**Background**

Bedridden men who cannot use a toilet need changing and washing several times a day and through the night. Home carers and small nursing homes want a machine that does this unattended. The product is an automatic excretion care robot: a bedside tank unit, joined by a hose to a cup worn between the legs. It must notice urine and stool, remove them, wash the skin with warm water and dry it.

The maker moulds plastics and assembles nursing equipment. Its presses take parts up to 750 x 450 mm, and there is no budget for sheet-metal press tools.

**Goals**

- At least 4 L of fresh water and room for 4.5 L of waste. A full tank weighs at most 7 kg, so that one hand can carry it.
- The machine warns when the waste tank is filling, and cannot overflow it.
- Wash water at 35 to 39 °C, and never above 48 °C even if the control fails. Drying air at most 43 °C.
- Pressure difference on the skin at most 4 kPa.
- At most 65 dB(A) at 1 m, for use in a bedroom.
- The male section of the cup comes off by hand for washing.

**Constraints**

- 500 sets a year, at a works cost of at most 1,500 US dollars each.
- Closed unit at most 800 x 480 x 550 mm. The whole set weighs at most 30 kg empty.
- The unit rolls on house floors and is braked by foot.
- At least 1.7 m of free hose.
- Worn cup, without its fabric wrap: at most 90 mm wide, 400 mm long and 250 mm high.
- 220 V mains through a standard IEC C13 cord, 1,600 W at most.
- IEC 60601-1 applies. The wearer is wet and cannot move away.
- Urine, stool, splashes and household cleaners reach all open surfaces.

## Design

**What has to travel 2 m, and what has to stay dry**

Waste must go through a hose that may sag to the floor and climb again to the unit's inlet at 366 mm. That climb takes 0.366 m x 9.81 = 3.6 kPa for a full column of liquid. With both tanks full the set weighs 25.8 + 9.6 = 35.4 kg. On an uneven floor two castors may carry it, at 17.7 kg each, so I buy 50 mm twin-wheel castors rated at 40 kg. The rear pair have brakes, in bays open to a shoe.

**Sucking the waste instead of pumping it**

A pump in the cup would need a passage wide enough for stool, plus a motor, within 90 mm between the thighs. Suction needs only a bowl and a pipe there.

The hose has a 25 mm bore. I estimate 16.6 L/s at 10.5 kPa, still to be tested. That gives 0.0166 / 0.000491 = 34 m/s. At the same flow a 40 mm bore would drop it to 13 m/s, which carries solids poorly, and would make the hose stiffer.

The blower is a bought 560 W bypass motor, 20 kPa sealed. A through-flow motor would pass moist air over its windings. A relief valve limits the vacuum to 15 kPa. An umbrella valve high in the bowl's back opens at 0.5 kPa, so the skin does not bear the hose's vacuum.

**One line from hose to exhaust**

Air passes the waste tank, an odour filter, a liquid trap, the blower and a pleated filter in the floor. The trap sits above the blower and plugs straight into its case. Beside it, the trap would need a duct and another seal. The case is foam-lined, and the motor stands in a rubber boot.

The waste tank is moulded in PP, which stands urine and cleaners. It is full at 5.0 L. At 15 kPa its lid carries 32,800 mm² x 0.015 = 490 N, hence the ribs under it. Eight hooks and four spring clips hold the lid on its gasket.

**Knowing how full a dirty tank is**

Level probes would foul, so a 10 kg load cell weighs the tank, with the suction off. The tank stands in a PP holder that laps 22 mm up round the deck's collar, 2.6 mm clear of it. Spills land in the holder, away from the mains parts, and are let out through a plugged drain. Should weighing fail, a 44 mm float ball shuts the air outlet at about 5.5 L, below the 6.2 L that reach the rim.

**Warm water within 1,600 W**

A heated tank would keep 4.6 L lukewarm all day, which invites germs. An instant heater warms only what is used: 0.8 L/min from 20 to 37 °C takes 0.8/60 x 4,186 x 17 = 950 W. During the wash it is limited to 980 W; with the blower that makes 1,540 W and leaves 60 W for the rest.

A peristaltic pump feeds it, and a 1.5 bar relief valve returns water to the reservoir until it is warm. A 43 °C cut-out at the heater's outlet drops the drive relay without the controller. A full water tank gives 4.6 / 0.8 = 5.75 minutes of spray.

The water tank is HDPE, rotation-moulded in one hollow piece with a hand trough. An injection-moulded one would need two tools and a long weld.

**Washing and drying inside the cup**

A drum with five 1 mm holes turns across the bowl. If it gets all the water, the jets leave at 13.3 mL/s / 3.93 mm² = 3.4 m/s. A geared 12 V stepper drives it through acetal gears at 2.75 to 1. The jets point through the axis, so the load is mainly the drag of two O-rings. The available 0.075 N m overcomes 0.075 / 0.0042 = 18 N at the bore, far more than I expect from greased soft rings; their drag after standing must still be measured. The drum finds its zero against a stop and has no encoder.

The dryer could sit in the unit with its own 20 mm hose. At 3 L/s, 1.7 m of that loses about 140 Pa. The 40 mm fan gives 225 Pa sealed and roughly half that at this flow, and the air would cool on the way. So fan and 40 W heater go into the cup, behind a hanging flap.

Bowl and housing are ABS halves that part along the middle, because drain, air way and drum room open in different directions. The bowl's halves are welded. The housing's are sealed with silicone. A silicone cushion snaps round the opening, and the male section pulls off two O-ring sockets. An infrared sensor in each side wall of the bowl notices stool; six steel electrodes in its floor and drain notice urine.

**A chassis without press tools**

One flat 4 mm galvanised plate, laser-cut and tapped, carries blower, heater, pump and scale. The cost aim decides this, as it does the bought motors, supply and castors. A second such plate overhead, with openings cut for both tanks and the trap, would add about 3.9 kg and bring the set to 29.7 kg, with almost nothing left below the limit. Instead the deck is moulded in one with the navy band and stands on five aluminium posts.

Shell and band are flame-retardant ABS, 3.5 mm thick. The lid is 3 mm ABS. The longest moulding is 693 mm and the widest 421 mm, inside the presses' 750 x 450 mm. Two 2 N m friction hinges act on the lid through steel plates. Nearly shut, it asks about 1.1 kg x 9.81 x 0.32 m = 3.5 N m of their 4 N m, so whether it stays up at every angle depends on their tolerance and wear, still to be worked out. Three screws at 16 mm radius take 2 / (3 x 0.016) = 42 N each. A webbing strap stops it.

**Wires, tubes and the order of building**

Only 12 V goes to the cup, from a floating medical supply. Cable, 4 x 7 mm water line and waste hose share one fabric sleeve that opens along a seam.

Each of the 14 plugs on the main board fits its own header only. Seven have a pitch of 2.5 mm and seven of 2 mm, and within each seven the number of ways runs from 2 to 8. With like plugs, a swap made in a later repair would escape the final test and could let the blower's signal switch the water heater.

The chassis is built first and lowered into the shell. Castors, filter and grille follow from below. Leads and tubes to the deck have loops, so the deck can be held up while they are plugged in. Then come hose and cup, trap, waste tank, odour filter, water tank and lid. In use, tanks, trap, odour filter and water filter lift out from above; the exhaust filter comes out below, behind its grille.

**Check against the brief**

- Water and waste: met, 4.6 L and 5.0 L for 4 L and 4.5 L. Full tank: met, about 6 kg for the heavier, or 6.5 kg at the ball's 5.5 L, of 7 kg at most.
- Warning and overflow: load cell and ball provided; to be tested.
- Water temperature: to be tested. The cut-out leaves 5 °C below the 48 °C limit. At 0.8 L/min, 980 W warms the water by 17.6 °C, so the pump must run slower if the tank is colder than about 17 °C.
- Drying air: control is set to 38 °C; to be tested. At 3 L/s, 40 W adds only 40 / (0.003 x 1.2 x 1,005) = 11 °C, so drying may be slow in a cool room; the drying time, and with it the heater's size, has to be settled.
- Pressure difference on the skin: estimated under 3 kPa; to be tested.
- Noise: to be tested.
- Male section off by hand: drawn to pull off its two sockets without a tool; the force is to be measured.
- Unit: met, 708 x 421 x 491 mm in 800 x 480 x 550 mm. Mass: met, 25.8 kg of 30 kg.
- Castors and foot brakes: met, 17.7 kg on castors for 40 kg, with brakes on the rear pair.
- Free hose: met, about 1.9 m for 1.7 m.
- Cup: met, 82 x 347 x 222 mm in 90 x 400 x 250 mm.
- Mains connection: met, 220 V through a C14 inlet.
- Power: to be tested. During warm-up pump, lamp and contactor take 1.86 A x 12 V = 22 W, so the heater's full 1,600 W would pass the limit by that much. The controller therefore holds the heater to 1,540 W then, which makes 1,540 + 22 = 1,562 W and leaves 38 W for the supply's losses, the electronics and the heater's own tolerance; the draw is still to be measured.
- IEC 60601-1: to be tested.
- Sensing of urine and stool, and resistance to splashes and cleaners: to be tested.
- Volume and cost: not costed. Bought units, laser-cut sheet, die-cut gaskets and the rotation-moulded tank suit 500 a year, but the works cost, with tools, must be summed against 1,500 US dollars before release.

Two weak spots are still open. Fan, heater and bowl stay in the cup, and its sealant must be cut for service; the maker has yet to be asked whether that suits. And the tank cannot be weighed while the blower runs, so the controller must weigh it before each wash and start only if the wash water fits.

design.py (build123d, millimetres) builds the pieces and their assembly, and ends with product, the parts list, where each made piece names the folder of its shop programs. Its other words: bodies: what moves as one, the first standing still; joins: how the copies of a body hold; joints: a tree, each at 0 in the pose drawn; holds_by: the pair that keeps a setting, or hand, or load; stops: copies that meet at the end of a range; couples: gears, screws, belts and cables; cables: drawn only; order: each copy with the way it comes from, and how far; show: about six seconds of the product at work; slings: cloth or cord fast to two bodies; yearly: how many are made in a year; spec: the ratings, loads, sizes and flows of such a product; drives: what moves each axis; tools: tool points with their payload. Part 1 of 6:

FILE: design.py
"""Carebidet: tank unit, sleeved hose and worn cup of an automatic excretion care robot."""

import functools
import math

from build123d import *


ADD, CUT, KEEP = Mode.ADD, Mode.SUBTRACT, Mode.INTERSECT
SIDE = Plane.XZ  # sketches in x and z; heights run toward -y
END = Plane.YZ  # sketches in y and z; heights run toward +x
FAR = 1000  # past any piece


def tan(degrees):
    return math.tan(math.radians(degrees))


def polar(radius, degrees, about=(0, 0)):
    return about[0] + radius * math.cos(math.radians(degrees)), about[1] + radius * math.sin(math.radians(degrees))


def outline(corners, grow=0.0):
    """A closed outline through corners (x, y) or (x, y, radius), moved outward by grow."""
    points = [Vector(c[0], c[1]) for c in corners]
    hand = math.copysign(1, sum(a.X * b.Y - b.X * a.Y for a, b in zip(points, points[1:] + points[:1])))
    bends = []
    for k, point in enumerate(points):
        before, after = (point - points[k - 1]).normalized(), (points[(k + 1) % len(points)] - point).normalized()
        turn = math.atan2(before.cross(after).Z, before.dot(after))
        out = Vector(before.Y + after.Y, -before.X - after.X).normalized() * hand
        point += out * (grow / math.cos(turn / 2))
        convex = math.copysign(1, turn * hand)
        radius = max(corners[k][2] + grow * convex, 0.3) if len(corners[k]) > 2 and corners[k][2] else 0
        leg = radius * math.tan(abs(turn) / 2)
        bends.append((point - before * leg, point - out * (convex * radius * (1 / math.cos(turn / 2) - 1)), point + after * leg))
    edges = []
    for (start, middle, end), following in zip(bends, bends[1:] + bends[:1]):
        if (end - start).length > 1e-6:
            edges.append(Edge.make_three_point_arc(start, middle, end))
        if (following[0] - end).length > 1e-6:
            edges.append(Edge.make_line(end, following[0]))
    return Wire(edges)


def rect(x0, x1, y0, y1, radius=0):
    return [(x0, y0, radius), (x1, y0, radius), (x1, y1, radius), (x0, y1, radius)]


def centred(x, y, length, width, radius=0):
    return rect(x - length / 2, x + length / 2, y - width / 2, y + width / 2, radius)


def mirrored(half):
    """The whole outline of a half that lies at positive x."""
    return half + [(-c[0], *c[1:]) for c in reversed(half)]


def prism(corners, h0, h1, draft=0.0, grow=0.0, on=Plane.XY):
    """An outline extruded from height h0 to h1 over a plane; it narrows toward h1 by the draft."""
    first = on.offset(h0) * outline(corners, grow)
    if not draft:
        return Solid.extrude(Face(first), on.z_dir * (h1 - h0))
    return Solid.make_loft([first, on.offset(h1) * outline(corners, grow - abs(h1 - h0) * tan(draft))], ruled=True)


def rod(at, d, h0, h1, draft=0.0, on=Plane.XY):
    """A round of diameter d at height h0; it narrows toward h1 by the draft."""
    plane = Plane(on.from_local_coords((at[0], at[1], h0)), x_dir=on.x_dir, z_dir=on.z_dir * math.copysign(1, h1 - h0))
    length = abs(h1 - h0)
    return Solid.make_cone(d / 2, d / 2 - length * tan(draft), length, plane) if draft else Solid.make_cylinder(d / 2, length, plane)


def turned(corners, at=(0, 0), on=Plane.XY):
    """A half section (radius, height) revolved about the plane's normal."""
    return on * (Pos(at[0], at[1]) * Solid.revolve(Face(Plane.XZ * outline(corners)), 360, Axis.Z))


def stretched(corners, straight, at=(0, 0)):
    """A half section (radius, height) revolved, with a straight length along y between its two round ends."""
    face = Face(Plane.XZ * outline(corners))
    half = Pos(0, straight / 2) * Solid.revolve(face, 180, Axis.Z) + Solid.extrude(Pos(0, -straight / 2) * face, (0, straight, 0))
    return Pos(*at) * (half + Rot(0, 0, 180) * half)


def pad(corners, h0, h1, draft=0.0, grow=0.0, on=Plane.XY):
    add(prism(corners, h0, h1, draft, grow, on))


def pocket(corners, h0, h1, draft=0.0, grow=0.0, on=Plane.XY):
    add(prism(corners, h0, h1, draft, grow, on), mode=CUT)


def bosses(places, d, h0, h1, draft=0.0, on=Plane.XY):
    add([rod(at, d, h0, h1, draft, on) for at in places])


def holes(places, d, h0, h1, draft=0.0, on=Plane.XY):
    add([rod(at, d, h0, h1, draft, on) for at in places], mode=CUT)


def under(curve, drop=0.0, y0=-FAR, y1=FAR):
    """All that lies below a side-view curve, lowered by drop."""
    return prism([(curve[0][0], -FAR), *curve, (curve[-1][0], -FAR)], -y1, -y0, grow=-drop, on=SIDE)


# ================================================================ the tank unit's skin
HALF_WIDTH = 210
WALL = 3.5  # of the shell and the band
DRAFT, FINE_DRAFT = 1, 0.6
SHELL_FLOOR = 18
SHELL_FRONT, FRONT_LEAN = (17, 330), 8.5  # a point of the front wall, and its lean
SHELL_REAR, REAR_LEAN = (693, 372), 17
SHELL_KEEL = [(48, 120), (64, SHELL_FLOOR, 52), (503, SHELL_FLOOR, 5), (511, 50, 5), (720, 50)]  # round toe and rear notch
RIM = [(-40, 317), (230, 380, 900), (460, 393, 1500), (760, 365)]  # the seam between shell and band
SEAM = 0.3
LAP_X, LAP_HEIGHT = (250, 660), 4  # the shell's lip inside the band
RIBS_X, RIBS_Y, RIB_REACH, RIB_DROP, RIB_T = range(90, 600, 100), (-140, 0, 140), 55, 28, 1.5  # the band's ribs behind the shell's rim
BAND_X = (15, 694)
RAMP_FOOT, RAMP_HEAD = (-40, 377), (240, 421)  # the lid lies on this slope
HINGE, BARREL_D, BARREL_SEAT = (680, 437), 56, 408.6
BAND_TOP = [RAMP_FOOT, (*RAMP_HEAD, 900), (450, 437, 1500), (609, 426.5), (650, 452), (651, BARREL_SEAT, 21), (760, BARREL_SEAT)]
LID_TOP = [(-40, 392), (270, 464, 1000), (470, 467, 2000), (622, 461, 110), (720, 503)]
LID_BROW = 13  # the lid's front overhangs the band by this much
LID_HEM = [(-40, 396), (LID_BROW - 1, 396), (LID_BROW, RAMP_FOOT[1] + (LID_BROW - RAMP_FOOT[0]) * (RAMP_HEAD[1] - RAMP_FOOT[1]) / (RAMP_HEAD[0] - RAMP_FOOT[0])),
           (*RAMP_HEAD, 700), (450, 438.5, 1500), (609, 428), (760, 523)]
LID_X = (0, 693)
NOTCH_Y, NOTCH_RAMP = -95, [(209, 421), (264, 461)]  # the lid's corner over the keypad
LID_PLAN = [(LID_X[0], NOTCH_Y, 5), (NOTCH_RAMP[0][0], NOTCH_Y, 1), (NOTCH_RAMP[0][0], -HALF_WIDTH, 5), (LID_X[1], -HALF_WIDTH, 5), (LID_X[1], HALF_WIDTH, 5), (LID_X[0], HALF_WIDTH, 5)]
LID_WALL, LID_OPENS, LID_GATE = 3, 100, 340
LINE_Y, HOSE_Z = 50, 366  # hose, odour filter, trap and suction motor stand in one line
PANEL_SLOPE, PANEL_LENGTH, PANEL_WIDTH, PANEL_HEIGHT = 11, 226, 112, 22
PANEL = Plane((18, 0.5 - HALF_WIDTH, 354.5), x_dir=(1, 0, tan(PANEL_SLOPE)), z_dir=(-tan(PANEL_SLOPE), 0, 1))  # the keypad's underside
PANEL_SCREWS = [(s, t) for s in (26, 216) for t in (13, 103)]
PANEL_LEAD = (206, 58)

# ---------------------------------------------------------------- layout inside the unit
CASTORS = [(x, y) for x in (160, 565) for y in (-136, 136)]
CASTOR_RISE, CASTOR_WELL = 61, 106
TOE_X, TOE_TOP = 590, 92  # the rear pair have the brakes, and stand in bays that are open behind and high enough for a shoe
SLEEVE_OUTSIDE = 14  # the steel spacers through which the castors clamp
BASE_Z, BASE_T = CASTOR_RISE + WALL, 4
BASE_TOP = BASE_Z + BASE_T
DECK_Z = 315
DECK_TOP = DECK_Z + WALL
KERB_TOP, KERB_WALL = DECK_TOP + 4, 2.5  # kerbs keep spills from fresh water, trap and water filter; the tray runs off into the waste tank's holder, which has a drain
GASKET_GAP = 2  # a flat foam gasket, 3 thick, is squeezed to this
TRAY = [(42, -78, 10), (263, -78, 12), (263, -186, 14), (636, -186, 20), (636, 190, 20), (42, 190, 14)]
POSTS = [(104, -50), (100, 166), (312, -160), (574, -178), (574, 178)]
WASTE_AT, WASTE_STRAIGHT, WASTE_WELL, WASTE_WELL_FOOT = (243, 56), 30, 190, 290  # an oblong collar that dips into the holder
WATER_AT, WATER_WELL, WATER_SEAT, WATER_RIB = (444, -112), (216, 132, 22), 232, 2
RESERVOIR_TOP, RESERVOIR_MOUTH = WATER_SEAT - 14, 84
MOTOR_AT, COOLING_D = (432, LINE_Y), 44
EXHAUST_AT, EXHAUST_D = (345, LINE_Y), 104
TRAP_AT, TRAP_WELL, TRAP_SEAT = (444, LINE_Y), 125, 245
CASE_TOP, CHIMNEY_D = 216, 36
CHIMNEY_FOOT = CASE_TOP + 3.5
GRILLE_R, GRILLE_WAYS = 62, (78, 150, 210, 282)
GRILLE_SCREWS = [polar(GRILLE_R, a, EXHAUST_AT) for a in GRILLE_WAYS]  # they go into pillars under the base plate, and draw the filter's collar onto its gasket
GRILLE_PILLAR = (4, 0.7, 40, 8, 7, 8)  # thread, pitch, length, stud, flats and depth of its female thread
RESERVOIR_SCREWS = [polar(56, 45 + 90 * k, WATER_AT) for k in range(4)]
WATER_FILTER_AT, BAND_GATE = (600, -140), (362, -75)  # no mains part lies under the filter
WATER_FILTER_SEAT = KERB_TOP + 1.6  # its flange squeezes a rubber washer, 2 thick, onto the kerb
WATER_FILTER_SCREWS = [(WATER_FILTER_AT[0], WATER_FILTER_AT[1] + y) for y in (-33, 33)]
CUP_SOCKET_AT, SPEAKER_AT, DRAINS = (72, -46), (150, -20), [(300, y) for y in (-150, 150)]
COUPLING_AT = (64, LINE_Y)
STUDS = [(104, LINE_Y + y) for y in (-18, 18)]
BARREL_PITCH = 66
BARREL_SCREWS = [(HINGE[0], BARREL_PITCH * (k - 2.5)) for k in range(6)]  # they spread the hinges' torque along the band's seat
INLET_Z, INLET_SIDE = 130, -50
INLET = Plane((SHELL_REAR[0] - (SHELL_REAR[1] - INLET_Z) * tan(REAR_LEAN), INLET_SIDE, INLET_Z), x_dir=(-tan(REAR_LEAN), 0, -1), z_dir=(1, 0, -tan(REAR_LEAN)))
INLET_WINDOW = centred(INLET_SIDE, INLET_Z + 0.5, 48, 28.5, 1.5)  # IEC 60320 C14 inlet with switch and two fuses
INLET_HOLES = [(-20, 0), (20, 0)]
SUMP_AT, SUMP_Z, SUMP_HOLE = (160, 80), 87, 18  # the drain of the waste tank's holder, and its port in the far wall
SUMP_PORT = Plane((SUMP_AT[0], HALF_WIDTH - 0.5 - (390 - SUMP_Z) * tan(DRAFT), SUMP_Z), x_dir=(1, 0, 0), z_dir=(0, 1, -tan(DRAFT)))
LUG_Y, LUG_T, LUG_BACK, LUG_DROP = 190, 4, 11.8, 22.5
HINGE_PLATE_D, HINGE_PLATE_T, HINGE_PLATE_Y = 44, 3, LUG_Y + 3.6  # a steel plate on each lug takes the hinge's torque
LUG_SCREWS, LUG_SCREW_Y = [polar(16, a) for a in (80, 160, 260)], LUG_Y + 0.3  # M3 with a locking patch, their heads sunk in the lug
PIVOT, PIVOT_LENGTH = centred(0, 0, 14, 14, 2), 16  # the torque hinge's square body
PIVOT_SHAFT, PIVOT_SHAFT_FLATS, PIVOT_SCREW_Y = 8, 5.5, LUG_Y - 9
CHECK_Y, CHECK_WIDTH, CHECK_T = -33, 20, 1.5  # the strap that stops the open lid
CHECK_FOOT, CHECK_HEAD, CHECK_Z, CHECK_FOLD = (380, CHECK_Y), (322, CHECK_Y), 442, 617
PILOT_22, PILOT_29, PILOT_42 = 1.7, 2.3, 3.3  # holes for thread-forming screws


def oblong(d, at=WASTE_AT):
    """The plan of the waste tank and of what fits it."""
    return centred(*at, d, d + WASTE_STRAIGHT, d / 2)


def shell_section(z, inset):
    front = SHELL_FRONT[0] + (SHELL_FRONT[1] - z) * tan(FRONT_LEAN)
    rear = SHELL_REAR[0] - (SHELL_REAR[1] - z) * tan(REAR_LEAN)
    half = HALF_WIDTH - 0.5 - (390 - z) * tan(DRAFT)
    nose, tail = 5 + (400 - z) * 0.08, 7 + (400 - z) * 0.03  # the corners grow rounder toward the floor
    return Plane.XY.offset(z) * outline([(front, -half, nose), (rear, -half, tail), (rear, half, tail), (front, half, nose)], -inset)


@functools.cache
def shell_body(inset=0.0):
    with BuildPart() as body:
        add(Solid.make_loft([shell_section(0, inset), shell_section(400, inset)], ruled=True))
        add(prism([(-20, 420), (-20, 120), *SHELL_KEEL, (720, 420)], -FAR, FAR, grow=-inset, on=SIDE), mode=KEEP)
        r = CASTOR_WELL / 2
        holes(CASTORS[:2], CASTOR_WELL + 2 * inset, 0, CASTOR_RISE + inset, DRAFT)
        for x, y in CASTORS[2:]:
            pocket([(x - r, y - r, r), (FAR, y - r), (FAR, y + r), (x - r, y + r, r)], 0, CASTOR_RISE + inset, DRAFT, inset)
            pocket(rect(TOE_X, FAR, y - r + 2, y + r - 2, 6), 0, TOE_TOP + inset, DRAFT, inset)
    return body.part


def make_shell(drilled=True):
    with BuildPart() as shell:
        add(shell_body())
        add(under(RIM) + (under(RIM, -LAP_HEIGHT) & prism(rect(*LAP_X, 2.3 - HALF_WIDTH, HALF_WIDTH - 2.3), 370, 400, DRAFT)), mode=KEEP)
        add(shell_body(WALL), mode=CUT)
        holes(CASTORS, SLEEVE_OUTSIDE + 0.2, CASTOR_RISE - 1, BASE_TOP)
        holes(POSTS[3:], 11, CASTOR_RISE - 1, BASE_TOP)  # room for the rear posts' screws
        # the speaker's seat and the drains
        floor = SHELL_FLOOR + WALL
        bosses([SPEAKER_AT], 44.6, floor - 1, floor + 3)
        holes([SPEAKER_AT], 40.4, floor + 3, floor)
        holes([SPEAKER_AT], 34.8, floor, floor - 1)
        holes([SPEAKER_AT] + [polar(7, 60 * k, SPEAKER_AT) for k in range(6)] + [polar(14, 30 * k, SPEAKER_AT) for k in range(12)], 3, SHELL_FLOOR, floor, DRAFT)
        holes(DRAINS, 6, SHELL_FLOOR, floor, DRAFT)
        # collar of the built-in filter, with the bosses of its grille
        bosses([EXHAUST_AT], EXHAUST_D + 8, SHELL_FLOOR + 1, BASE_Z - GASKET_GAP, FINE_DRAFT)
        holes([EXHAUST_AT], EXHAUST_D + 2, SHELL_FLOOR - 1, BASE_TOP, FINE_DRAFT)
        bosses(GRILLE_SCREWS, 9, SHELL_FLOOR + 1, BASE_Z - GRILLE_PILLAR[2], DRAFT)
        holes(GRILLE_SCREWS, 4.8, SHELL_FLOOR, BASE_Z - GRILLE_PILLAR[2], DRAFT)
        # the motor's cooling air comes in by slots between the rear castors, and leaves by a chimney through the floor
        for y in range(-36, 37, 8):
            pocket(centred(548, y, 50, 3, 1.4), SHELL_KEEL[-1][1], SHELL_KEEL[-1][1] + WALL)
        bosses([MOTOR_AT], COOLING_D + 6, SHELL_FLOOR + 1, BASE_Z, FINE_DRAFT)
        holes([MOTOR_AT], COOLING_D + 1, BASE_Z, floor, FINE_DRAFT)
        for y in range(-16, 17, 8):
            pocket(centred(MOTOR_AT[0], MOTOR_AT[1] + y, 2 * math.sqrt((COOLING_D / 2) ** 2 - y**2) - 4, 5, 2.4), SHELL_FLOOR, floor, DRAFT)
        # mains inlet
        pocket(INLET_WINDOW, 640, 600, FINE_DRAFT, 0.3, END)
        if drilled:
            holes(INLET_HOLES, 3.4, 1, -6, on=INLET)
            holes([(0, 0)], SUMP_HOLE, 1, -6, on=SUMP_PORT)
    return shell.part


def band_plan():
    return rect(*BAND_X, -0.5 - HALF_WIDTH, HALF_WIDTH + 0.5, 7)


@functools.cache
def band_body(inset=0.0):
    """The band with its tray and wells, as a solid that reaches down past the rim."""
    with BuildPart() as body:
        pad(band_plan(), 320, 470, DRAFT, -inset)
        pad(band_plan(), 100, 320, 0, -inset)
        add(under(BAND_TOP, inset), mode=KEEP)
        seat = prism(rect(-20, 241, -240, NOTCH_Y - 2, 1), 330, 470, -DRAFT, inset) & prism(rect(-50, 300, -50, 200), -inset, 200, on=PANEL)
        add(seat, mode=CUT)  # the keypad's seat
        pocket(TRAY, DECK_TOP - inset, 470, -DRAFT, inset)
        pocket([(LINE_Y - 32, 470), (LINE_Y - 28.5, HOSE_Z - 29, 27), (LINE_Y + 28.5, HOSE_Z - 29, 27), (LINE_Y + 32, 470)], -10, 50, 0, inset, END)  # trough for the hose
        if not inset:
            pad(centred(*WATER_AT, *WATER_WELL), DECK_TOP, KERB_TOP, DRAFT, KERB_WALL)
            bosses([TRAP_AT], TRAP_WELL + 2 * KERB_WALL, DECK_TOP, KERB_TOP, DRAFT)
        pocket(centred(*WATER_AT, *WATER_WELL), KERB_TOP, WATER_SEAT - inset, DRAFT, inset)
        holes([TRAP_AT], TRAP_WELL + 2 * inset, KERB_TOP, TRAP_SEAT - inset, DRAFT)
        pocket(oblong(WASTE_WELL), DECK_TOP, WASTE_WELL_FOOT + WALL - inset, DRAFT, inset)
    return body.part


def well_mouths(grow=0.0):
    """The ways down from the three wells: into the waste tank's holder, the reservoir and the motor case."""
    return [prism(oblong(WASTE_WELL), DECK_TOP, WASTE_WELL_FOOT, DRAFT, grow), rod(WATER_AT, RESERVOIR_MOUTH + 2 * grow, WATER_SEAT, RESERVOIR_TOP + GASKET_GAP, DRAFT),
            rod(MOTOR_AT, CHIMNEY_D + 2 * grow, TRAP_SEAT, CHIMNEY_FOOT, DRAFT)]


def rim_height(x):
    (x0, z0), (x1, z1) = next((a[:2], b[:2]) for a, b in zip(RIM, RIM[1:]) if x <= b[0])
    return z0 + (x - x0) * (z1 - z0) / (x1 - x0)


def rim_rib(x, y, length, width):
    """It stands just behind the shell's wall, with a lead-in at its foot, so that a push on the wall goes into band and deck."""
    foot = max(rim_height(x) - RIB_DROP, DECK_Z + 1)
    behind = Solid.make_loft([shell_section(z, WALL + SEAM + lead_in) for z, lead_in in ((foot - 1, 4), (foot + 8, 0), (410, 0))], ruled=True)
    rib = prism(centred(x, y, length, width), foot, 470, -0.55)
    return rib - (under(RIM, -1 - LAP_HEIGHT * (LAP_X[0] < x < LAP_X[1])) - behind)


def make_band(drilled=True):
    keypad_lead = centred(*tuple(PANEL.from_local_coords((*PANEL_LEAD, 0)))[:2], 22, 36, 4)
    with BuildPart() as band:
        add(band_body())
        add(band_body(WALL), mode=CUT)
        add(under(RIM, -SEAM) - prism(band_plan(), 110, 470, grow=-10), mode=CUT)
        for side in (-1, 1):  # rebate for the shell's lip
            add(under(RIM, -LAP_HEIGHT - 0.6) & prism(centred(sum(LAP_X) / 2, side * (HALF_WIDTH - 6), LAP_X[1] - LAP_X[0] + 2, 8.2), 370, 400, DRAFT), mode=CUT)
        ribs = [rim_rib(x, side * HALF_WIDTH, RIB_T, 2 * RIB_REACH) for x in RIBS_X for side in (-1, 1)] + [rim_rib(x, y, 2 * RIB_REACH + 10, RIB_T) for x in BAND_X for y in RIBS_Y]
        add(band_body(WALL / 2) & Compound(ribs))
        # openings of the deck and its wells
        bosses([WATER_AT], RESERVOIR_MOUTH + 2 * WALL, WATER_SEAT - 1, RESERVOIR_TOP + GASKET_GAP, DRAFT)
        bosses([MOTOR_AT], CHIMNEY_D + 6, TRAP_SEAT - 1, CHIMNEY_FOOT, DRAFT)
        add(well_mouths(), mode=CUT)
        for x in (-70, 70):  # the water tank stands on two ribs, which let air into the reservoir
            pad(centred(WATER_AT[0] + x, WATER_AT[1], 2.5, 90), WATER_SEAT, WATER_SEAT + WATER_RIB, DRAFT)
        bosses(RESERVOIR_SCREWS, 8.5, WATER_SEAT - 1, RESERVOIR_TOP, DRAFT)
        holes(RESERVOIR_SCREWS, PILOT_42, RESERVOIR_TOP, WATER_SEAT - 2)
        bosses([BAND_GATE], 5.5, WATER_SEAT - 1, RESERVOIR_TOP, DRAFT)  # stub of the sprue
        bosses([CHECK_FOOT], 8.5, DECK_Z + 1, DECK_Z - 10, DRAFT)
        holes([CHECK_FOOT], PILOT_42, DECK_TOP, DECK_Z - 8)
        bosses([WATER_FILTER_AT], 54, DECK_Z + 1, KERB_TOP, DRAFT)
        holes([WATER_FILTER_AT], 47, DECK_Z, KERB_TOP, -DRAFT)
        bosses(WATER_FILTER_SCREWS, 8.7, DECK_Z + 1, WATER_FILTER_SEAT, DRAFT)
        bosses(WATER_FILTER_SCREWS, 8.7, DECK_Z + 1, DECK_Z - 5, DRAFT)
        holes(WATER_FILTER_SCREWS, PILOT_42, WATER_FILTER_SEAT, DECK_Z - 3)
        holes([CUP_SOCKET_AT], 24, DECK_Z - 1, DECK_TOP - 2, DRAFT)
        for places, d in ((POSTS, 5.5), ([CUP_SOCKET_AT], 16.2), ([COUPLING_AT], 14.2), (STUDS, 12)):
            holes(places, d, DECK_Z, DECK_TOP, -DRAFT)
        holes(BARREL_SCREWS, 5.5, BARREL_SEAT - WALL - 1, BARREL_SEAT + 1)
        if drilled:
            holes(PANEL_SCREWS, 3.4, 1, -WALL - 1, on=PANEL)
        # the keypad's lead comes up inside a kerb, which turns away what runs in under the housing
        add(prism(keypad_lead, 380, 410, DRAFT, 2.7) & prism(rect(0, PANEL_LENGTH, 0, PANEL_WIDTH), -1, 6, on=PANEL))
        pocket(keypad_lead, 380, 410, -DRAFT)
    return band.part


@functools.cache
def lid_body(inset=0.0):
    (x0, z0), (x1, z1) = NOTCH_RAMP
    brow = Plane((0, LINE_Y, 406), x_dir=(0, 1, 0), z_dir=(1, 0, tan(10)))
    with BuildPart() as body:
        add(under(LID_TOP, inset))
        pad([(-110, -30), (-110, -8), (-25, 0, 200), (25, 0, 200), (110, -8), (110, -30)], -20, 130, 0, -inset, brow)  # low hood over the hose
        add(prism(LID_PLAN, 380, 500, DRAFT, 0.4 - inset), mode=KEEP)
        ramp = prism([(2 * x0 - x1, 2 * z0 - z1), (2 * x1 - x0, 2 * z1 - z0), (2 * x0 - x1, 2 * z1 - z0)], 0, 220, 0, inset, SIDE)
        add(ramp & prism(rect(100, 400, -260, NOTCH_Y + 0.1, 1), 380, 520, -DRAFT, inset), mode=CUT)
    return body.part


def flatted(at, d, flats):
    """A round with two upright flats, as a face."""
    return Pos(*at) * (Face(Wire.make_circle(d / 2)) & Face(outline(centred(0, 0, flats, 2 * d)))).faces()[0]


def pivot_seat(side, reach):
    """The flat seat of a hinge plate, and the hole through which the pivot passes free of the lug."""
    on = Plane((HINGE[0], 0, HINGE[1]), x_dir=(1, 0, 0), z_dir=(0, side, 0))
    return rod((0, 0), HINGE_PLATE_D + 2, HINGE_PLATE_Y, reach, on=on) + prism(PIVOT, LUG_Y - 1, HINGE_PLATE_Y + 1, grow=0.3, on=on)


def lug_screws():
    """Each plane lies on a screw's head and faces the lid's middle."""
    return [Plane((HINGE[0] + x, side * LUG_SCREW_Y, HINGE[1] + z), x_dir=(1, 0, 0), z_dir=(0, -side, 0)) for side in (-1, 1) for x, z in LUG_SCREWS]


def make_lid(drilled=True):
    foot = HINGE[1] - LUG_DROP
    with BuildPart() as lid:
        add(lid_body())
        add(under(LID_HEM), mode=CUT)
        add(lid_body(LID_WALL), mode=CUT)
        lug = [(HINGE[0] - 36, 500), (HINGE[0] - 20, foot, 14), (HINGE[0] + LUG_BACK - 0.3, foot, 10), (HINGE[0] + LUG_BACK + 0.5, 500)]
        for side in (-1, 1):  # hinge lugs
            blade = prism(centred(HINGE[0], side * (LUG_Y + LUG_T / 2), 80, LUG_T - 0.5), foot - 1, 500, -FINE_DRAFT + 0.1)
            add(blade & prism(lug, -FAR, FAR, on=SIDE) & (lid_body(LID_WALL / 2) + under(LID_HEM, -0.5)))
            add(pivot_seat(side, LUG_Y + LUG_T + 2), mode=CUT)
        if drilled:  # countersunk for ISO 10642 M3
            add([turned([(0, 1), (4.36, 1), (1.7, -1.66), (1.7, -5), (0, -5)], on=head) for head in lug_screws()], mode=CUT)
        add(prism(centred(LID_GATE, HALF_WIDTH - 0.6, 14, 2, 0.9), 428, 434, DRAFT) - under(LID_HEM))  # pad for the gate
        for y in (-60, 150):  # ribs under the crown
            add((prism(rect(270, 600, y - 1, y + 1), 470, 450, FINE_DRAFT) & under(LID_TOP, 1)) - under(LID_TOP, 11))
        x = CHECK_HEAD[0]  # two cross ribs carry the check strap's boss
        ribs = [rect(x + side - 1.1, x + side + 1.1, 2 - HALF_WIDTH, HALF_WIDTH - 2) for side in (-10, 10)] + [centred(*CHECK_HEAD, 20, 2.2)]
        for rib in [prism(corners, 470, CHECK_Z, FINE_DRAFT) for corners in ribs] + [rod(CHECK_HEAD, 9, 470, CHECK_Z, FINE_DRAFT)]:
            add(rib & lid_body(LID_WALL / 2))
        holes([CHECK_HEAD], PILOT_42 + 0.1, CHECK_Z, CHECK_Z + 17, FINE_DRAFT)
    return lid.part


HINGE_PLATE_GRIP = 0.03  # a side, on the pivot's square


def make_hinge_plate(finished=True):
    """The square carries the torque, and its light press takes up the play. Three screws pass it on to the lug at 42 N each"""
    with BuildPart() as plate:
        bosses([(0, 0)], HINGE_PLATE_D, 0, HINGE_PLATE_T)
        pocket(PIVOT, 0, HINGE_PLATE_T, grow=-HINGE_PLATE_GRIP if finished else -0.4)
        if finished:
            holes(LUG_SCREWS, 3, 0, HINGE_PLATE_T)  # M3
    return plate.part


def make_check_strap():
    """It lies folded in the tray, and is taut when the lid stands past upright."""
    (x0, _), (x1, _), low, high = CHECK_FOOT, CHECK_HEAD, DECK_TOP + CHECK_T, CHECK_Z - CHECK_T
    back, brow, t, shift = low + 18, x1 + 30, CHECK_T, CHECK_T * tan(30)
    foot = brow + (high - back) / tan(60)
    inside = [(x0 - 10, low), (CHECK_FOLD, low, 8), (CHECK_FOLD, back, 8), (foot, back, 30), (brow, high, 14), (x1 - 10, high)]
    outside = [(x0 - 10, DECK_TOP), (CHECK_FOLD + t, DECK_TOP, 8 + t), (CHECK_FOLD + t, back + t, 8 + t), (foot + shift, back + t, 30 - t), (brow + shift, CHECK_Z, 14 + t), (x1 - 10, CHECK_Z)]
    with BuildPart() as strap:
        pad(inside + outside[::-1], -CHECK_Y - CHECK_WIDTH / 2, -CHECK_Y + CHECK_WIDTH / 2, on=SIDE)
        holes([CHECK_FOOT], 4.5, DECK_TOP, low)
        holes([CHECK_HEAD], 4.5, high, CHECK_Z)
    return strap.part


BARREL_LENGTH, BARREL_WALL, BARREL_HUB = 2 * LUG_Y - 2, 2, 14


def barrel_section():
    """An extruded tube with a slotted hub on three webs; the lower web takes the screws."""
    foot = HINGE[1] - BARREL_SEAT
    with BuildSketch() as section:
        Circle(BARREL_D / 2)
        Circle(BARREL_D / 2 - BARREL_WALL, mode=CUT)
        Circle(BARREL_HUB / 2)
        for angle in (30, 150):
            Rectangle(BARREL_D / 2 - 1, 2, rotation=angle, align=(Align.MIN, Align.CENTER))
        Rectangle(2.5, BARREL_D / 2 - 1, align=(Align.CENTER, Align.MAX))
        with Locations((0, -foot)):
            Rectangle(14, 3, align=(Align.CENTER, Align.MIN))
            Rectangle(10, 12, align=(Align.CENTER, Align.MIN))
        add(flatted((0, 0), PIVOT_SHAFT + 0.2, PIVOT_SHAFT_FLATS + 0.2), mode=CUT)
    return section.sketch


def make_hinge_barrel():
    foot = BARREL_SEAT - HINGE[1]
    with BuildPart() as barrel:
        extrude(SIDE * barrel_section(), BARREL_LENGTH / 2, both=True)
        holes([(0, y) for _, y in BARREL_SCREWS], 5, foot, foot + 12.5)  # M5
        set_screws = [(y, 0) for y in (-PIVOT_SCREW_Y, PIVOT_SCREW_Y)]  # M4 onto the pivots' flats, reached from behind
        holes(set_screws, 4, 0, BARREL_HUB / 2 + 1, on=END)
        holes(set_screws, 4.5, BARREL_HUB / 2 + 1, BARREL_D / 2, on=END)
    return barrel.part


CAP_DEPTH, CAP_WALL = 14.5, 2


def make_hinge_cap():
    with BuildPart() as cap:
        add(turned([(0, CAP_DEPTH), (BARREL_D / 2 - 0.3, CAP_DEPTH, 2.5), (BARREL_D / 2, 0), (BARREL_D / 2 - CAP_WALL, 0), (BARREL_D / 2 - CAP_WALL - 0.3, CAP_DEPTH - CAP_WALL, 1), (0, CAP_DEPTH - CAP_WALL)]))
        pad(PIVOT, CAP_DEPTH - 1, 8, FINE_DRAFT, 1.8)
        pocket(PIVOT, 8, CAP_DEPTH - CAP_WALL, FINE_DRAFT, 0.15)  # glued onto the pivot
    return cap.part


def make_pivot_case():
    with BuildPart() as case:
        pad(PIVOT, 0, PIVOT_LENGTH + 1.5)
        holes([(0, 0)], PIVOT_SHAFT - 0.04, 0, PIVOT_LENGTH - 1)  # grips the shaft
    return case.part


def make_pivot_shaft():
    with BuildPart() as shaft:
        bosses([(0, 0)], PIVOT_SHAFT, -1, PIVOT_LENGTH - 1.1)
        extrude(Pos(0, 0, -1) * flatted((0, 0), PIVOT_SHAFT, PIVOT_SHAFT_FLATS), 16, dir=(0, 0, -1))
    return shaft.part


# ---------------------------------------------------------------- keypad, in the plane PANEL
PANEL_WALL = 2.5
PANEL_ROOF = PANEL_HEIGHT - PANEL_WALL
KEYS = [(31, 74), (31, 40), (60, 82), (60, 57), (60, 32)]
KEY_SIZE = (17, 13, 6)
LAMPS = [(86, 24.5 + 13 * k) for k in range(6)]
WINDOW, WINDOW_T = centred(146, 56, 98, 88, 3), 1
SCREEN_AT, SCREEN = (135, 59), (62, 48)
PANEL_BOARD, PANEL_BOARD_Z, BOARD_T = rect(10, 196, 18, 98, 2), 9.9, 1.6
PANEL_BOARD_TOP = PANEL_BOARD_Z + BOARD_T
PANEL_BOARD_SCREWS = [(s, t) for s in (14.5, 95, 191) for t in (22.5, 93.5)] + [(45.5, 57)]
MAT, MAT_T, SWITCH_HEIGHT = [(20, 21, 3), (90.5, 19, 3), (90.5, 95, 3), (20, 93, 3)], 1.5, 5


def make_panel_housing():
    plan = rect(0, PANEL_LENGTH, 0, PANEL_WIDTH, 4)
    with BuildPart() as housing:
        pad(plan, 0, PANEL_HEIGHT, DRAFT)
        fillet(housing.edges().group_by(Axis.Z)[-1], 1.5)
        pocket(plan, 0, PANEL_ROOF, DRAFT, -PANEL_WALL)
        bosses(PANEL_SCREWS, 6.4, PANEL_ROOF + 1, 0, FINE_DRAFT)
        holes(PANEL_SCREWS, PILOT_29 + 0.1, 0, 16, FINE_DRAFT)
        bosses(PANEL_BOARD_SCREWS, 6, PANEL_ROOF + 1, PANEL_BOARD_TOP, FINE_DRAFT)
        holes(PANEL_BOARD_SCREWS, PILOT_29, PANEL_BOARD_TOP, PANEL_ROOF + 0.5)
        pocket(WINDOW, PANEL_HEIGHT - WINDOW_T, PANEL_HEIGHT, grow=0.2)
        pocket(centred(*SCREEN_AT, *SCREEN, 1), PANEL_ROOF, PANEL_HEIGHT)
        for key in KEYS:
            pocket(centred(*key, *KEY_SIZE), PANEL_ROOF, PANEL_HEIGHT, grow=0.3)
        holes(LAMPS, 3.4, PANEL_ROOF, PANEL_HEIGHT)
    return housing.part


def make_key_mat():
    """Five keys and six light pegs on a silicone web, whose rim stands on the board."""
    web = PANEL_ROOF - MAT_T
    with BuildPart() as mat:
        pad(MAT, PANEL_ROOF, PANEL_BOARD_TOP, DRAFT)
        pocket(MAT, PANEL_BOARD_TOP, web, DRAFT, -1.6)
        for key in KEYS:
            pad(centred(*key, *KEY_SIZE), PANEL_ROOF, PANEL_HEIGHT + 1.5, 2)
        fillet(mat.edges().group_by(Axis.Z)[-1], 0.8)
        bosses(KEYS, 5, web, PANEL_BOARD_TOP + SWITCH_HEIGHT + 0.5, 2)
        bosses(LAMPS, 3, PANEL_ROOF, PANEL_HEIGHT, 2)
        holes(PANEL_BOARD_SCREWS[-1:], 6.6, web, PANEL_ROOF)
    return mat.part


def make_window():
    with BuildPart() as window:
        pad(WINDOW, 0, WINDOW_T)
    return window.part


def make_display():
    with BuildPart() as display:
        pad(centred(0, 0, SCREEN[0] + 14, SCREEN[1] + 10, 1), 0, PANEL_ROOF - PANEL_BOARD_TOP - 0.4)
        pad(centred(0, 0, SCREEN[0] - 1, SCREEN[1] - 1, 1), 0, PANEL_ROOF - PANEL_BOARD_TOP + 1)
    return display.part


def bare_board(corners, screws):
    with BuildPart() as board:
        pad(corners, 0, BOARD_T)
        holes(screws, 3.2, 0, BOARD_T)
    return board.part


def make_panel_board():
    return bare_board(PANEL_BOARD, PANEL_BOARD_SCREWS)


# ================================================================ chassis
BASE_X, BASE_HALF = (74, 584), 194
UPRIGHT_T, BEND_R = 3, 3
POST_D, POST_THREAD = 16, 14
CELL_LENGTH, CELL_RISE = 130, 28  # single-point load cell, holes 106 x 15
CELL_FOOT, CELL_HEAD = ([(WASTE_AT[0] + x, WASTE_AT[1] + y) for y in (-7.5, 7.5)] for x in (-53, 53))
SEAT_D, SEAT_T = 148, 3
SEAT_TOP = BASE_TOP + CELL_RISE + SEAT_T
HOLDER_SCREWS = [(WASTE_AT[0] + x, WASTE_AT[1] + y) for x in (-42, 42) for y in (-42, 42)]
CASE_D, CASE_WALL, CASE_FOOT = 152, 3, BASE_TOP + GASKET_GAP
CASE_GASKET, EXHAUST_GASKET = (CASE_D + 4, CASE_D - 8, 3), (EXHAUST_D + 10, EXHAUST_D - 2, 3)  # over and under the base plate: outside, bore, thickness
CASE_SCREWS = [polar(83, 45 + 90 * k, MOTOR_AT) for k in range(4)]
EXHAUST_HOLES = [polar(63, 180 + 21 * k, MOTOR_AT) for k in (-1, 0, 1)]
COOLING_HOLES, COOLING_HOLE = [polar(39.5, 36 * k, MOTOR_AT) for k in range(-2, 3)], 14
MOUNT_PEG = 38
UPRIGHT_X, UPRIGHT_Y, UPRIGHT_TOP, UPRIGHT_FOOT = (112, 282), -74, 292, 26
UPRIGHT_SCREWS = [(x, UPRIGHT_Y + 17) for x in (125, 197, 269)]
SUPPLY_AT = (197, 134)  # on the upright, in x and z
SUPPLY_SCREWS = [(SUPPLY_AT[0] + x, SUPPLY_AT[1] + z) for x in (-58.5, 58.5) for z in (-38.5, 38.5)]
MAIN_BOARD_AT, MAIN_BOARD_SIZE = (197, 242), (150, 90)
MAIN_BOARD_HOLES = [(x, z) for x in (-70, 70) for z in (-40, 40)]
MAIN_BOARD_SCREWS = [(MAIN_BOARD_AT[0] + x, MAIN_BOARD_AT[1] + z) for x, z in MAIN_BOARD_HOLES]
RELAYS = [(222, -152), (272, -152)]
RELAY_SCREWS = [(x, y + way * 23.8) for x, y in RELAYS for way in (-1, 1)]
CONTACTOR_AT, RELIEF_AT = (318, -105), (112, 86)
CONTACTOR_SCREWS = [(CONTACTOR_AT[0], CONTACTOR_AT[1] + y) for y in (-30, 30)]
RELIEF_SCREWS = [(RELIEF_AT[0] + x, RELIEF_AT[1]) for x in (-15, 15)]
PUMP_AT, LAMP_AT, HEATER_AT, TERMINALS_AT, EARTH_AT = (372, -146), (440, -72), (400, 173), (556, -40), (556, 10)
PUMP_SCREWS = [(PUMP_AT[0] + 22, PUMP_AT[1] + y) for y in (-32, 32)]
LAMP_SCREWS = [(LAMP_AT[0] + x, LAMP_AT[1] - 22) for x in (-35, 35)]
HEATER_SCREWS = [(HEATER_AT[0] + x, HEATER_AT[1] - 27) for x in (-50, 50)]
PROBE_X, CUT_OUT_X, THERMOSTAT_X, FLOW_SWITCH_X, PROBE_SEAT = -64, -48, -28, 45, 52  # along the heater, whose outlet lies toward -x
TERMINAL_SCREWS = [(TERMINALS_AT[0], TERMINALS_AT[1] + y) for y in (-27, 27)]
CELL_STOP, CELL_PLAY = (WASTE_AT[0] + 60, WASTE_AT[1]), 0.5  # a set screw under the cell's free end takes overloads
UNIT_SCREWS = RELAY_SCREWS + CONTACTOR_SCREWS + PUMP_SCREWS + LAMP_SCREWS + HEATER_SCREWS
BASE_TAPS = [(CASE_SCREWS + GRILLE_SCREWS + UPRIGHT_SCREWS + UNIT_SCREWS + RELIEF_SCREWS + TERMINAL_SCREWS + [EARTH_AT, CELL_STOP], 4), (CASTORS, 10)]  # M4, M10
BASE_HOLES = [(POSTS + CELL_FOOT, 5.5), (EXHAUST_HOLES, 18), (COOLING_HOLES, COOLING_HOLE), ([MOTOR_AT], MOUNT_PEG)]


def make_base_plate(tapped=True):
    x0, x1 = BASE_X
    with BuildPart() as plate:
        pad([(x0, -BASE_HALF, 16), (x1, -BASE_HALF, 6), (x1, BASE_HALF, 6), (x0, BASE_HALF, 16)], 0, BASE_T)
        for places, d in BASE_HOLES + (BASE_TAPS if tapped else []):
            holes(places, d, 0, BASE_T)
    return plate.part


def make_post():
    length = DECK_Z - BASE_TOP
    with BuildPart() as post:
        bosses([(0, 0)], POST_D, 0, length)
        holes([(0, 0)], 5, 0, POST_THREAD)  # M5
        holes([(0, 0)], 5, length, length - POST_THREAD)
    return post.part


def make_upright():
    """Carries supply and main board, and screens them from the tanks."""
    y, z, t = UPRIGHT_Y, BASE_TOP, UPRIGHT_T
    with BuildPart() as upright:
        pad([(y, z, BEND_R + t), (y + UPRIGHT_FOOT, z), (y + UPRIGHT_FOOT, z + t), (y + t, z + t, BEND_R), (y + t, UPRIGHT_TOP), (y, UPRIGHT_TOP)], *UPRIGHT_X, on=END)
        holes(UPRIGHT_SCREWS, 4.5, z, z + t)
        holes(SUPPLY_SCREWS, 3.5, -y, -y - t, on=SIDE)
        holes(MAIN_BOARD_SCREWS, 3, -y, -y - t, on=SIDE)  # M3
    return upright.part


def make_weighing_seat():
    with BuildPart() as seat:
        pad(oblong(SEAT_D), 0, SEAT_T)
        holes(CELL_HEAD, 5.5, 0, SEAT_T)
        holes(HOLDER_SCREWS, 3.4, 0, SEAT_T)
    return seat.part


HOLDER_D, HOLDER_TOP, HOLDER_WALL, HOLDER_GUIDE = 207, DECK_Z - 3, 2.5, 89
TANK_FOOT = SEAT_TOP + HOLDER_WALL
HOLDER_DIMPLE = centred(CELL_HEAD[0][0], WASTE_AT[1], 12, 27, 5)  # over the seat's screws


def holder_body(inset=0.0):
    foot = HOLDER_D / 2 - (HOLDER_TOP - SEAT_TOP) * tan(DRAFT)
    floor = SEAT_TOP + inset
    return stretched([(0, floor), (foot + inset * (tan(DRAFT) - 1), floor, 8 - inset), (HOLDER_D / 2 - inset, HOLDER_TOP), (0, HOLDER_TOP)], WASTE_STRAIGHT, WASTE_AT)


def make_tank_holder():
    """A pan, weighed with the tank. It laps the deck's collar without touching it, so that neither a spill nor a finger gets from the well to the mains parts.
    With the tank out it is rinsed from above, and runs empty through its drain."""
    x, y = WASTE_AT
    with BuildPart() as holder:
        add(holder_body())
        add(holder_body(HOLDER_WALL), mode=CUT)
        guide = stretched([(HOLDER_GUIDE, TANK_FOOT - 1), (HOLDER_D, TANK_FOOT - 1), (HOLDER_D, 175), (HOLDER_D / 2 - 3, 175), (HOLDER_GUIDE + 0.5, 130)], WASTE_STRAIGHT, WASTE_AT) & holder_body(1)
        for rib in (centred(x, y, 2, 300), centred(x, y - 12, 300, 2), centred(x, y + 12, 300, 2)):  # six ramps centre the tank
            add(guide & prism(rib, TANK_FOOT - 1, 175, 0.5, 0.2))
        pad(HOLDER_DIMPLE, TANK_FOOT - 1, TANK_FOOT + 4.2, DRAFT, HOLDER_WALL)
        pocket(HOLDER_DIMPLE, SEAT_TOP, SEAT_TOP + 4.2, DRAFT)
        bosses(HOLDER_SCREWS, 7, TANK_FOOT - 1, TANK_FOOT + 7, DRAFT)
        holes(HOLDER_SCREWS, PILOT_29 - 0.1, SEAT_TOP, SEAT_TOP + 7.5, FINE_DRAFT)
        holes([SUMP_AT], 8, SEAT_TOP, TANK_FOOT)
    return holder.part


SUMP_TUBE_D, SUMP_BARB_D, SUMP_BARB = 12, 8.5, 22  # the drain's soft 8 x 12 tube, too limp to load the scale; its barbs, and their reach


def make_drain_elbow():
    """Welded under the holder's floor; its barb points along y."""
    drop = SUMP_Z - SEAT_TOP
    with BuildPart() as elbow:
        bosses([(0, 0)], 16, 0, -2)
        bosses([(0, 0)], 12, 0, drop - 6)
        bosses([(0, drop)], SUMP_BARB_D, 0, -SUMP_BARB, on=SIDE)
        holes([(0, 0)], 8, 0, drop - 3.5)
        holes([(0, drop)], 6.5, 0, -SUMP_BARB, on=SIDE)
    return elbow.part


def make_drain_port():
    """It snaps into the shell from outside, with its tube already clamped on."""
    r = SUMP_HOLE / 2
    with BuildPart() as port:
        add(turned([(5, 2), (r + 4, 2, 1), (r + 4, 0), (r, 0), (r, -WALL), (r + 0.5, -WALL), (r - 1, -WALL - 4), (SUMP_BARB_D / 2, -WALL - 5), (SUMP_BARB_D / 2, -SUMP_BARB),
                    (3.25, -SUMP_BARB), (3.25, -WALL - 3), (5, -WALL - 2)]))
    return port.part


def make_drain_plug():
    with BuildPart() as plug:
        add(turned([(0, -WALL - 1), (4.7, -WALL - 1), (5.2, -WALL), (5.2, 2), (9, 2), (9, 4.5, 1), (0, 4.5)]))
        pad(rect(0, 20, -5, 5, 3), 2.5, 4)  # pull tab
    return plug.part


def flat_gasket(outer, inner, thick):
    with BuildPart() as gasket:
        bosses([(0, 0)], outer, 0, thick)
        holes([(0, 0)], inner, 0, thick)
    return gasket.part


def make_case_gasket():
    return flat_gasket(*CASE_GASKET)


def make_exhaust_gasket():
    return flat_gasket(*EXHAUST_GASKET)


GRILLE_D, GRILLE_T = 136, 1.5


def make_grille():
    with BuildPart() as grille:
        bosses([EXHAUST_AT], GRILLE_D, 0, GRILLE_T)
        holes(GRILLE_SCREWS, 4.5, 0, GRILLE_T)
        for y in range(-40, 41, 10):
            pocket(centred(EXHAUST_AT[0], EXHAUST_AT[1] + y, 2 * math.sqrt(48**2 - y**2) - 4, 6, 3), 0, GRILLE_T)
    return grille.part


def make_main_board():
    return bare_board(centred(0, 0, *MAIN_BOARD_SIZE, 2), MAIN_BOARD_HOLES)


# ================================================================ suction path
PORT_D, PORT_HOLE, PORT_FLANGE, PORT_LIP = 32, 40, 46, 2.5  # spigots, and the grommets that seal them
TANK_WALL, POT_FLANGE = 3, 8  # of the waste tank and the trap
TANK_D, TANK_FLOOR, TANK_RIM = 184, TANK_FOOT + 8, 329
TRAP_D, TRAP_RIM = 122, 333
GASKET_T, GASKET_SQUEEZE = 4, 1.3  # closed-cell sponge, sprung in behind the lid's hooks
LID_LIFT, SKIRT_DROP = GASKET_T - GASKET_SQUEEZE, 7  # from a pot's rim up to its lid, and down to the foot of the lid's skirt
HOOK, HOOK_RAMP, HOOK_ARC = 0.6, 35, 16  # the lids' hold under the flange, the slope on which it lets go, and the degrees of each hook
TANK_LID_Z, TRAP_LID_Z = TANK_RIM + LID_LIFT, TRAP_RIM + LID_LIFT
TANK_LID_TOP = TANK_LID_Z + TANK_WALL
HOOD, HOOD_TOP = rect(160, 222, LINE_Y - 36, LINE_Y + 36, 5), 402
TANK_OUTLET, TRAP_MOUTH = (290, LINE_Y), (472, LINE_Y)
EAR_WIDTH, EAR_Y, EAR_T = 30, 121, 4  # the ears that carry the bail
BAIL_Z, BAIL_RISE, BAIL_R, BAIL_WIDTH, BAIL_T = 345, 108, 50, 16, 3  # it swings down past the lid's edge, which frees the lid
BAIL_Y, RIVET_D, RIVET_GRIP = EAR_Y + EAR_T + 0.3, 5, 7.5
TRAP_EAR_WIDTH, TRAP_EAR_REACH, TRAP_EAR_WAY, STANDPIPE_TOP = 24, 86, 35, 320

TANK_HOOKS = [((WASTE_AT[0], WASTE_AT[1] + side * WASTE_STRAIGHT / 2), side * heading) for side in (-1, 1) for heading in (15, 60, 120, 165)]
TANK_CLIPS = [((WASTE_AT[0], WASTE_AT[1] + side * WASTE_STRAIGHT / 2), side * heading) for side in (-1, 1) for heading in (37.5, 142.5)]
CLIP_WIDTH, CLIP_T, CLIP_NOSE, CLIP_PRESS, CLIP_BEAD = 20, 0.6, TANK_D / 2, 0.4, 0.5  # where its nose presses on the lid, by how much, and the bead that keeps it on
TRAP_HOOKS = [(TRAP_AT, TRAP_EAR_WAY + 30 + 60 * k) for k in range(6)]
BELLOWS_HOLE, BELLOWS_R, BELLOWS_FOLD, BELLOWS_DROP, BELLOWS_T = 54, 21, 4.3, 7.1, 1.5  # the tank's seals: radius of their fold, its own radius, and its depth inside the wall's middle
BELLOWS_LIP = 6  # outside the wall's middle, which puts it 11 up the filter's spigot and 13 up the slide
BELLOWS_GROOVE = TANK_WALL - 0.9  # its flanges pinch the wall
BALL_D, BALL_TRAVEL = 44, 27
BALL_SHUT = TANK_LID_Z + TANK_WALL / 2 - BELLOWS_DROP - math.sqrt((BALL_D / 2 + BELLOWS_FOLD) ** 2 - BELLOWS_R**2)
CAGE_TOP, CAGE_FLOOR, CAGE_WALL = TANK_LID_Z - 17, BALL_SHUT - BALL_TRAVEL - BALL_D / 2, 2
CAGE_SCREWS = [(TANK_OUTLET[0], TANK_OUTLET[1] + y) for y in (-38, 38)]
FILTER_PLAN, FILTER_Z, FILTER_TOP, FILTER_WALL = rect(266, 500, LINE_Y - 45, LINE_Y + 45, 14), TRAP_LID_Z + TANK_WALL + PORT_LIP, 400, 2.5
FILTER_SPIGOTS = [(TANK_OUTLET, TANK_LID_Z, TANK_LID_Z - 3.5), (TRAP_MOUTH, TRAP_LID_Z, 295)]  # place, height of the seal, and end
FILTER_FOOT, DEMISTER_X, CARBON_X = 358, (338, 350), (350, 407)
VACUUM_RELIEF_AT, VACUUM_RELIEF_D, VACUUM_SENSOR_AT, VACUUM_SENSOR_D = polar(40, 135, MOTOR_AT), 18, polar(40, 225, MOTOR_AT), 6
LEAD_Z, LEAD_HOLE, LEAD_BORE = 93, 12, 2.6  # grommet and boot grip each of the motor's three leads, 2.8 thick, in a hole of its own
LEAD_WAYS = [polar(2.4, 90 + 120 * k) for k in range(3)]
BLOWER_D, BLOWER_Z, BLOWER_TOP, BLOWER_FOOT = 130, 158, 198, 84
FRAME_R, BRACKET_R, END_BELL_R = 42, 49.3, 22  # of the suction motor


def bail_lean(top):
    """Degrees from upright at which the bail lies on something of this height."""
    return math.degrees(math.acos((top - BAIL_Z) / math.hypot(BAIL_RISE, BAIL_WIDTH / 2)) - math.atan(BAIL_WIDTH / 2 / BAIL_RISE))


BAIL_LEAN = bail_lean(FILTER_TOP + FILTER_WALL)  # it lies back on the odour filter, or swings over the lid's hood onto the connector's slide
BAIL_SWING = round(BAIL_LEAN + bail_lean(HOSE_Z + PORT_D / 2), 1)


def pot(d, floor, rim, corner):
    """The half section of a flanged pot."""
    r, foot = d / 2, d / 2 - (rim - floor) * tan(DRAFT)
    return [(0, floor), (foot, floor, corner), (r, rim - TANK_WALL, 1), (r + POT_FLANGE, rim - TANK_WALL), (r + POT_FLANGE, rim),
            (r - TANK_WALL, rim, 1), (foot - TANK_WALL, floor + TANK_WALL, corner - TANK_WALL), (0, floor + TANK_WALL)]


def pot_lid(d, rim):
    """The half section of its lid."""
    r, foot, roof = d / 2 + POT_FLANGE, rim - SKIRT_DROP, rim + LID_LIFT
    return [(0, roof + TANK_WALL), (r + 2.1, roof + TANK_WALL, 1), (r + 2.4, foot), (r + 0.4, foot), (r + 0.1, roof), (0, roof)]


def arcs(corners, places, angle):
    """A half section revolved through an angle about each place (centre, heading)."""
    return [Pos(*at) * Rot(0, 0, heading - angle / 2) * Solid.revolve(Face(Plane.XZ * outline(corners)), angle, Axis.Z) for at, heading in places]


def lid_hooks(d, rim, places):
    """Inside the skirt, with a ramp both ways."""
    r, catch, foot = d / 2 + POT_FLANGE, rim - TANK_WALL, rim - SKIRT_DROP
    crest = catch - HOOK / tan(HOOK_RAMP)
    return arcs([(r + 1, foot), (r + 0.4, foot), (r - HOOK, crest - 0.5), (r - HOOK, crest), (r + 1, catch + 1 / tan(HOOK_RAMP))], places, HOOK_ARC)


def lid_windows(d, rim, places):
    """Over each hook, outside the gasket's seal, for the mould's blade."""
    r, catch, top = d / 2 + POT_FLANGE, rim - TANK_WALL, rim + LID_LIFT + TANK_WALL + 1
    crest = catch - HOOK / tan(HOOK_RAMP)
    return arcs([(r - 1.6, crest), (r - HOOK, crest), (r + 0.35, catch + 0.35 / tan(HOOK_RAMP)), (r + 0.5, top), (r - 1.8, top)], places, HOOK_ARC + 1)


def lid_tab(d, rim, at, way):
    """A thumb lifts the skirt here, and the lid peels off."""
    r, foot = d / 2 + POT_FLANGE, rim - SKIRT_DROP
    return Pos(*at) * Rot(0, 0, way) * (prism(rect(r - 5, r + 16, -14, 14, 5), foot, foot + 2.5, DRAFT) - rod((0, 0), 2 * r + 2, foot, rim))


def gasket_sizes(d):
    return d + 2 * POT_FLANGE + 2, d + 2 * POT_FLANGE - 14


def make_waste_tank(drilled=True):
    """It is full at 5.0 L, 25 below the baffle; the ball shuts its outlet at 5.5 L, and it takes 6.2 L to the rim."""
    wall, flange, top = (TANK_D + WASTE_STRAIGHT) / 2, TANK_RIM - TANK_WALL, BAIL_Z + 10
    with BuildPart() as tank:
        add(stretched(pot(TANK_D, TANK_FLOOR, TANK_RIM, 12), WASTE_STRAIGHT))
        add(stretched([(70, TANK_FLOOR + 1), (70.3, TANK_FOOT), (72.2, TANK_FOOT), (72.5, TANK_FLOOR + 1)], WASTE_STRAIGHT))  # standing ring
        for x in (-24, 0, 24):  # ribs against the vacuum
            pad(centred(x, 0, 2, WASTE_STRAIGHT + 2 * math.sqrt(71.2**2 - x**2)), TANK_FLOOR + 1, TANK_FOOT + 1, DRAFT)
        for side in (-1, 1):  # the flange runs out into two ears
            pad(rect(-EAR_WIDTH / 2, EAR_WIDTH / 2, side * (wall + 2), side * (EAR_Y + EAR_T)), flange, TANK_RIM)
            ear = [(-EAR_WIDTH / 2, TANK_RIM), (-9, top, 8), (9, top, 8), (EAR_WIDTH / 2, TANK_RIM)]
            add(prism(ear, -FAR, FAR, on=SIDE) & prism(centred(0, side * (EAR_Y + EAR_T / 2), 40, EAR_T), TANK_RIM, top + 1, FINE_DRAFT))
            for x in (-10, 10):
                pad([(side * (wall - 2), flange + 1), (side * (wall - 2), DECK_TOP + 2.5), (side * (wall + 3), DECK_TOP + 2.5), (side * (EAR_Y + EAR_T - 1), flange), (side * (EAR_Y + EAR_T - 1), flange + 1)],
                    x - 1.2, x + 1.2, on=END)
        if drilled:
            holes([(0, BAIL_Z)], RIVET_D + 0.2, -FAR, FAR, on=SIDE)
    return tank.part


def make_bail():
    """A stainless strip, drawn upright over its rivets."""
    y, t, end = BAIL_Y, BAIL_T, -BAIL_WIDTH / 2
    with BuildPart() as bail:
        pad([(-y, end), (-y, BAIL_RISE, BAIL_R), (y, BAIL_RISE, BAIL_R), (y, end), (y + t, end), (y + t, BAIL_RISE + t, BAIL_R + t), (-y - t, BAIL_RISE + t, BAIL_R + t), (-y - t, end)], end, -end, on=END)
        add(prism([(end, end, -end), (-end, end, -end), (-end, FAR), (end, FAR)], -FAR, FAR, on=SIDE), mode=KEEP)
        holes([(0, 0)], RIVET_D + 0.2, -FAR, FAR, on=SIDE)
    return bail.part


def make_tank_gasket():
    outer, inner = gasket_sizes(TANK_D)
    with BuildPart() as gasket:
        pad(oblong(outer, (0, 0)), 0, GASKET_T)
        pocket(oblong(inner, (0, 0)), 0, GASKET_T)
    return gasket.part


def round_rim(places):
    """Frames about each place (centre, heading), with x outward."""
    return [Pos(*at) * Rot(0, 0, heading) for at, heading in places]


def tank_notches():
    """Where the tank's ears and the clips pass through the lid's skirt."""
    r, foot, top = TANK_D / 2 + POT_FLANGE, TANK_RIM - SKIRT_DROP, TANK_RIM + 0.3
    ears = prism(centred(*WASTE_AT, EAR_WIDTH + 1.6, 2 * (r + 3) + WASTE_STRAIGHT), foot, top, DRAFT)
    return [ears, *[place * prism(centred(r, 0, 6, CLIP_WIDTH + 1.6), foot, top, DRAFT) for place in round_rim(TANK_CLIPS)]]


def make_lid_clip():
    """A thumb pushes it onto flange and lid, and its nose drops behind the lid's bead. Four of them carry the gasket's load."""
    r, low, nose = TANK_D / 2 + POT_FLANGE, TANK_RIM - TANK_WALL - CLIP_T / 2, TANK_LID_TOP - CLIP_PRESS + CLIP_T / 2 - 0.2
    back, top = r + 3, TANK_LID_TOP + 1.8
    with BuildPart() as clip:
        with BuildSketch(SIDE):
            with BuildLine():
                FilletPolyline((r - 6, low - 0.8), (r - 4, low), (back, low), (back, top), (CLIP_NOSE + 3.5, top), (CLIP_NOSE, nose), (CLIP_NOSE - 6, nose + 3.5), radius=1.2)
                offset(amount=CLIP_T / 2)
            make_face()
        extrude(amount=CLIP_WIDTH / 2, both=True)
    return clip.part
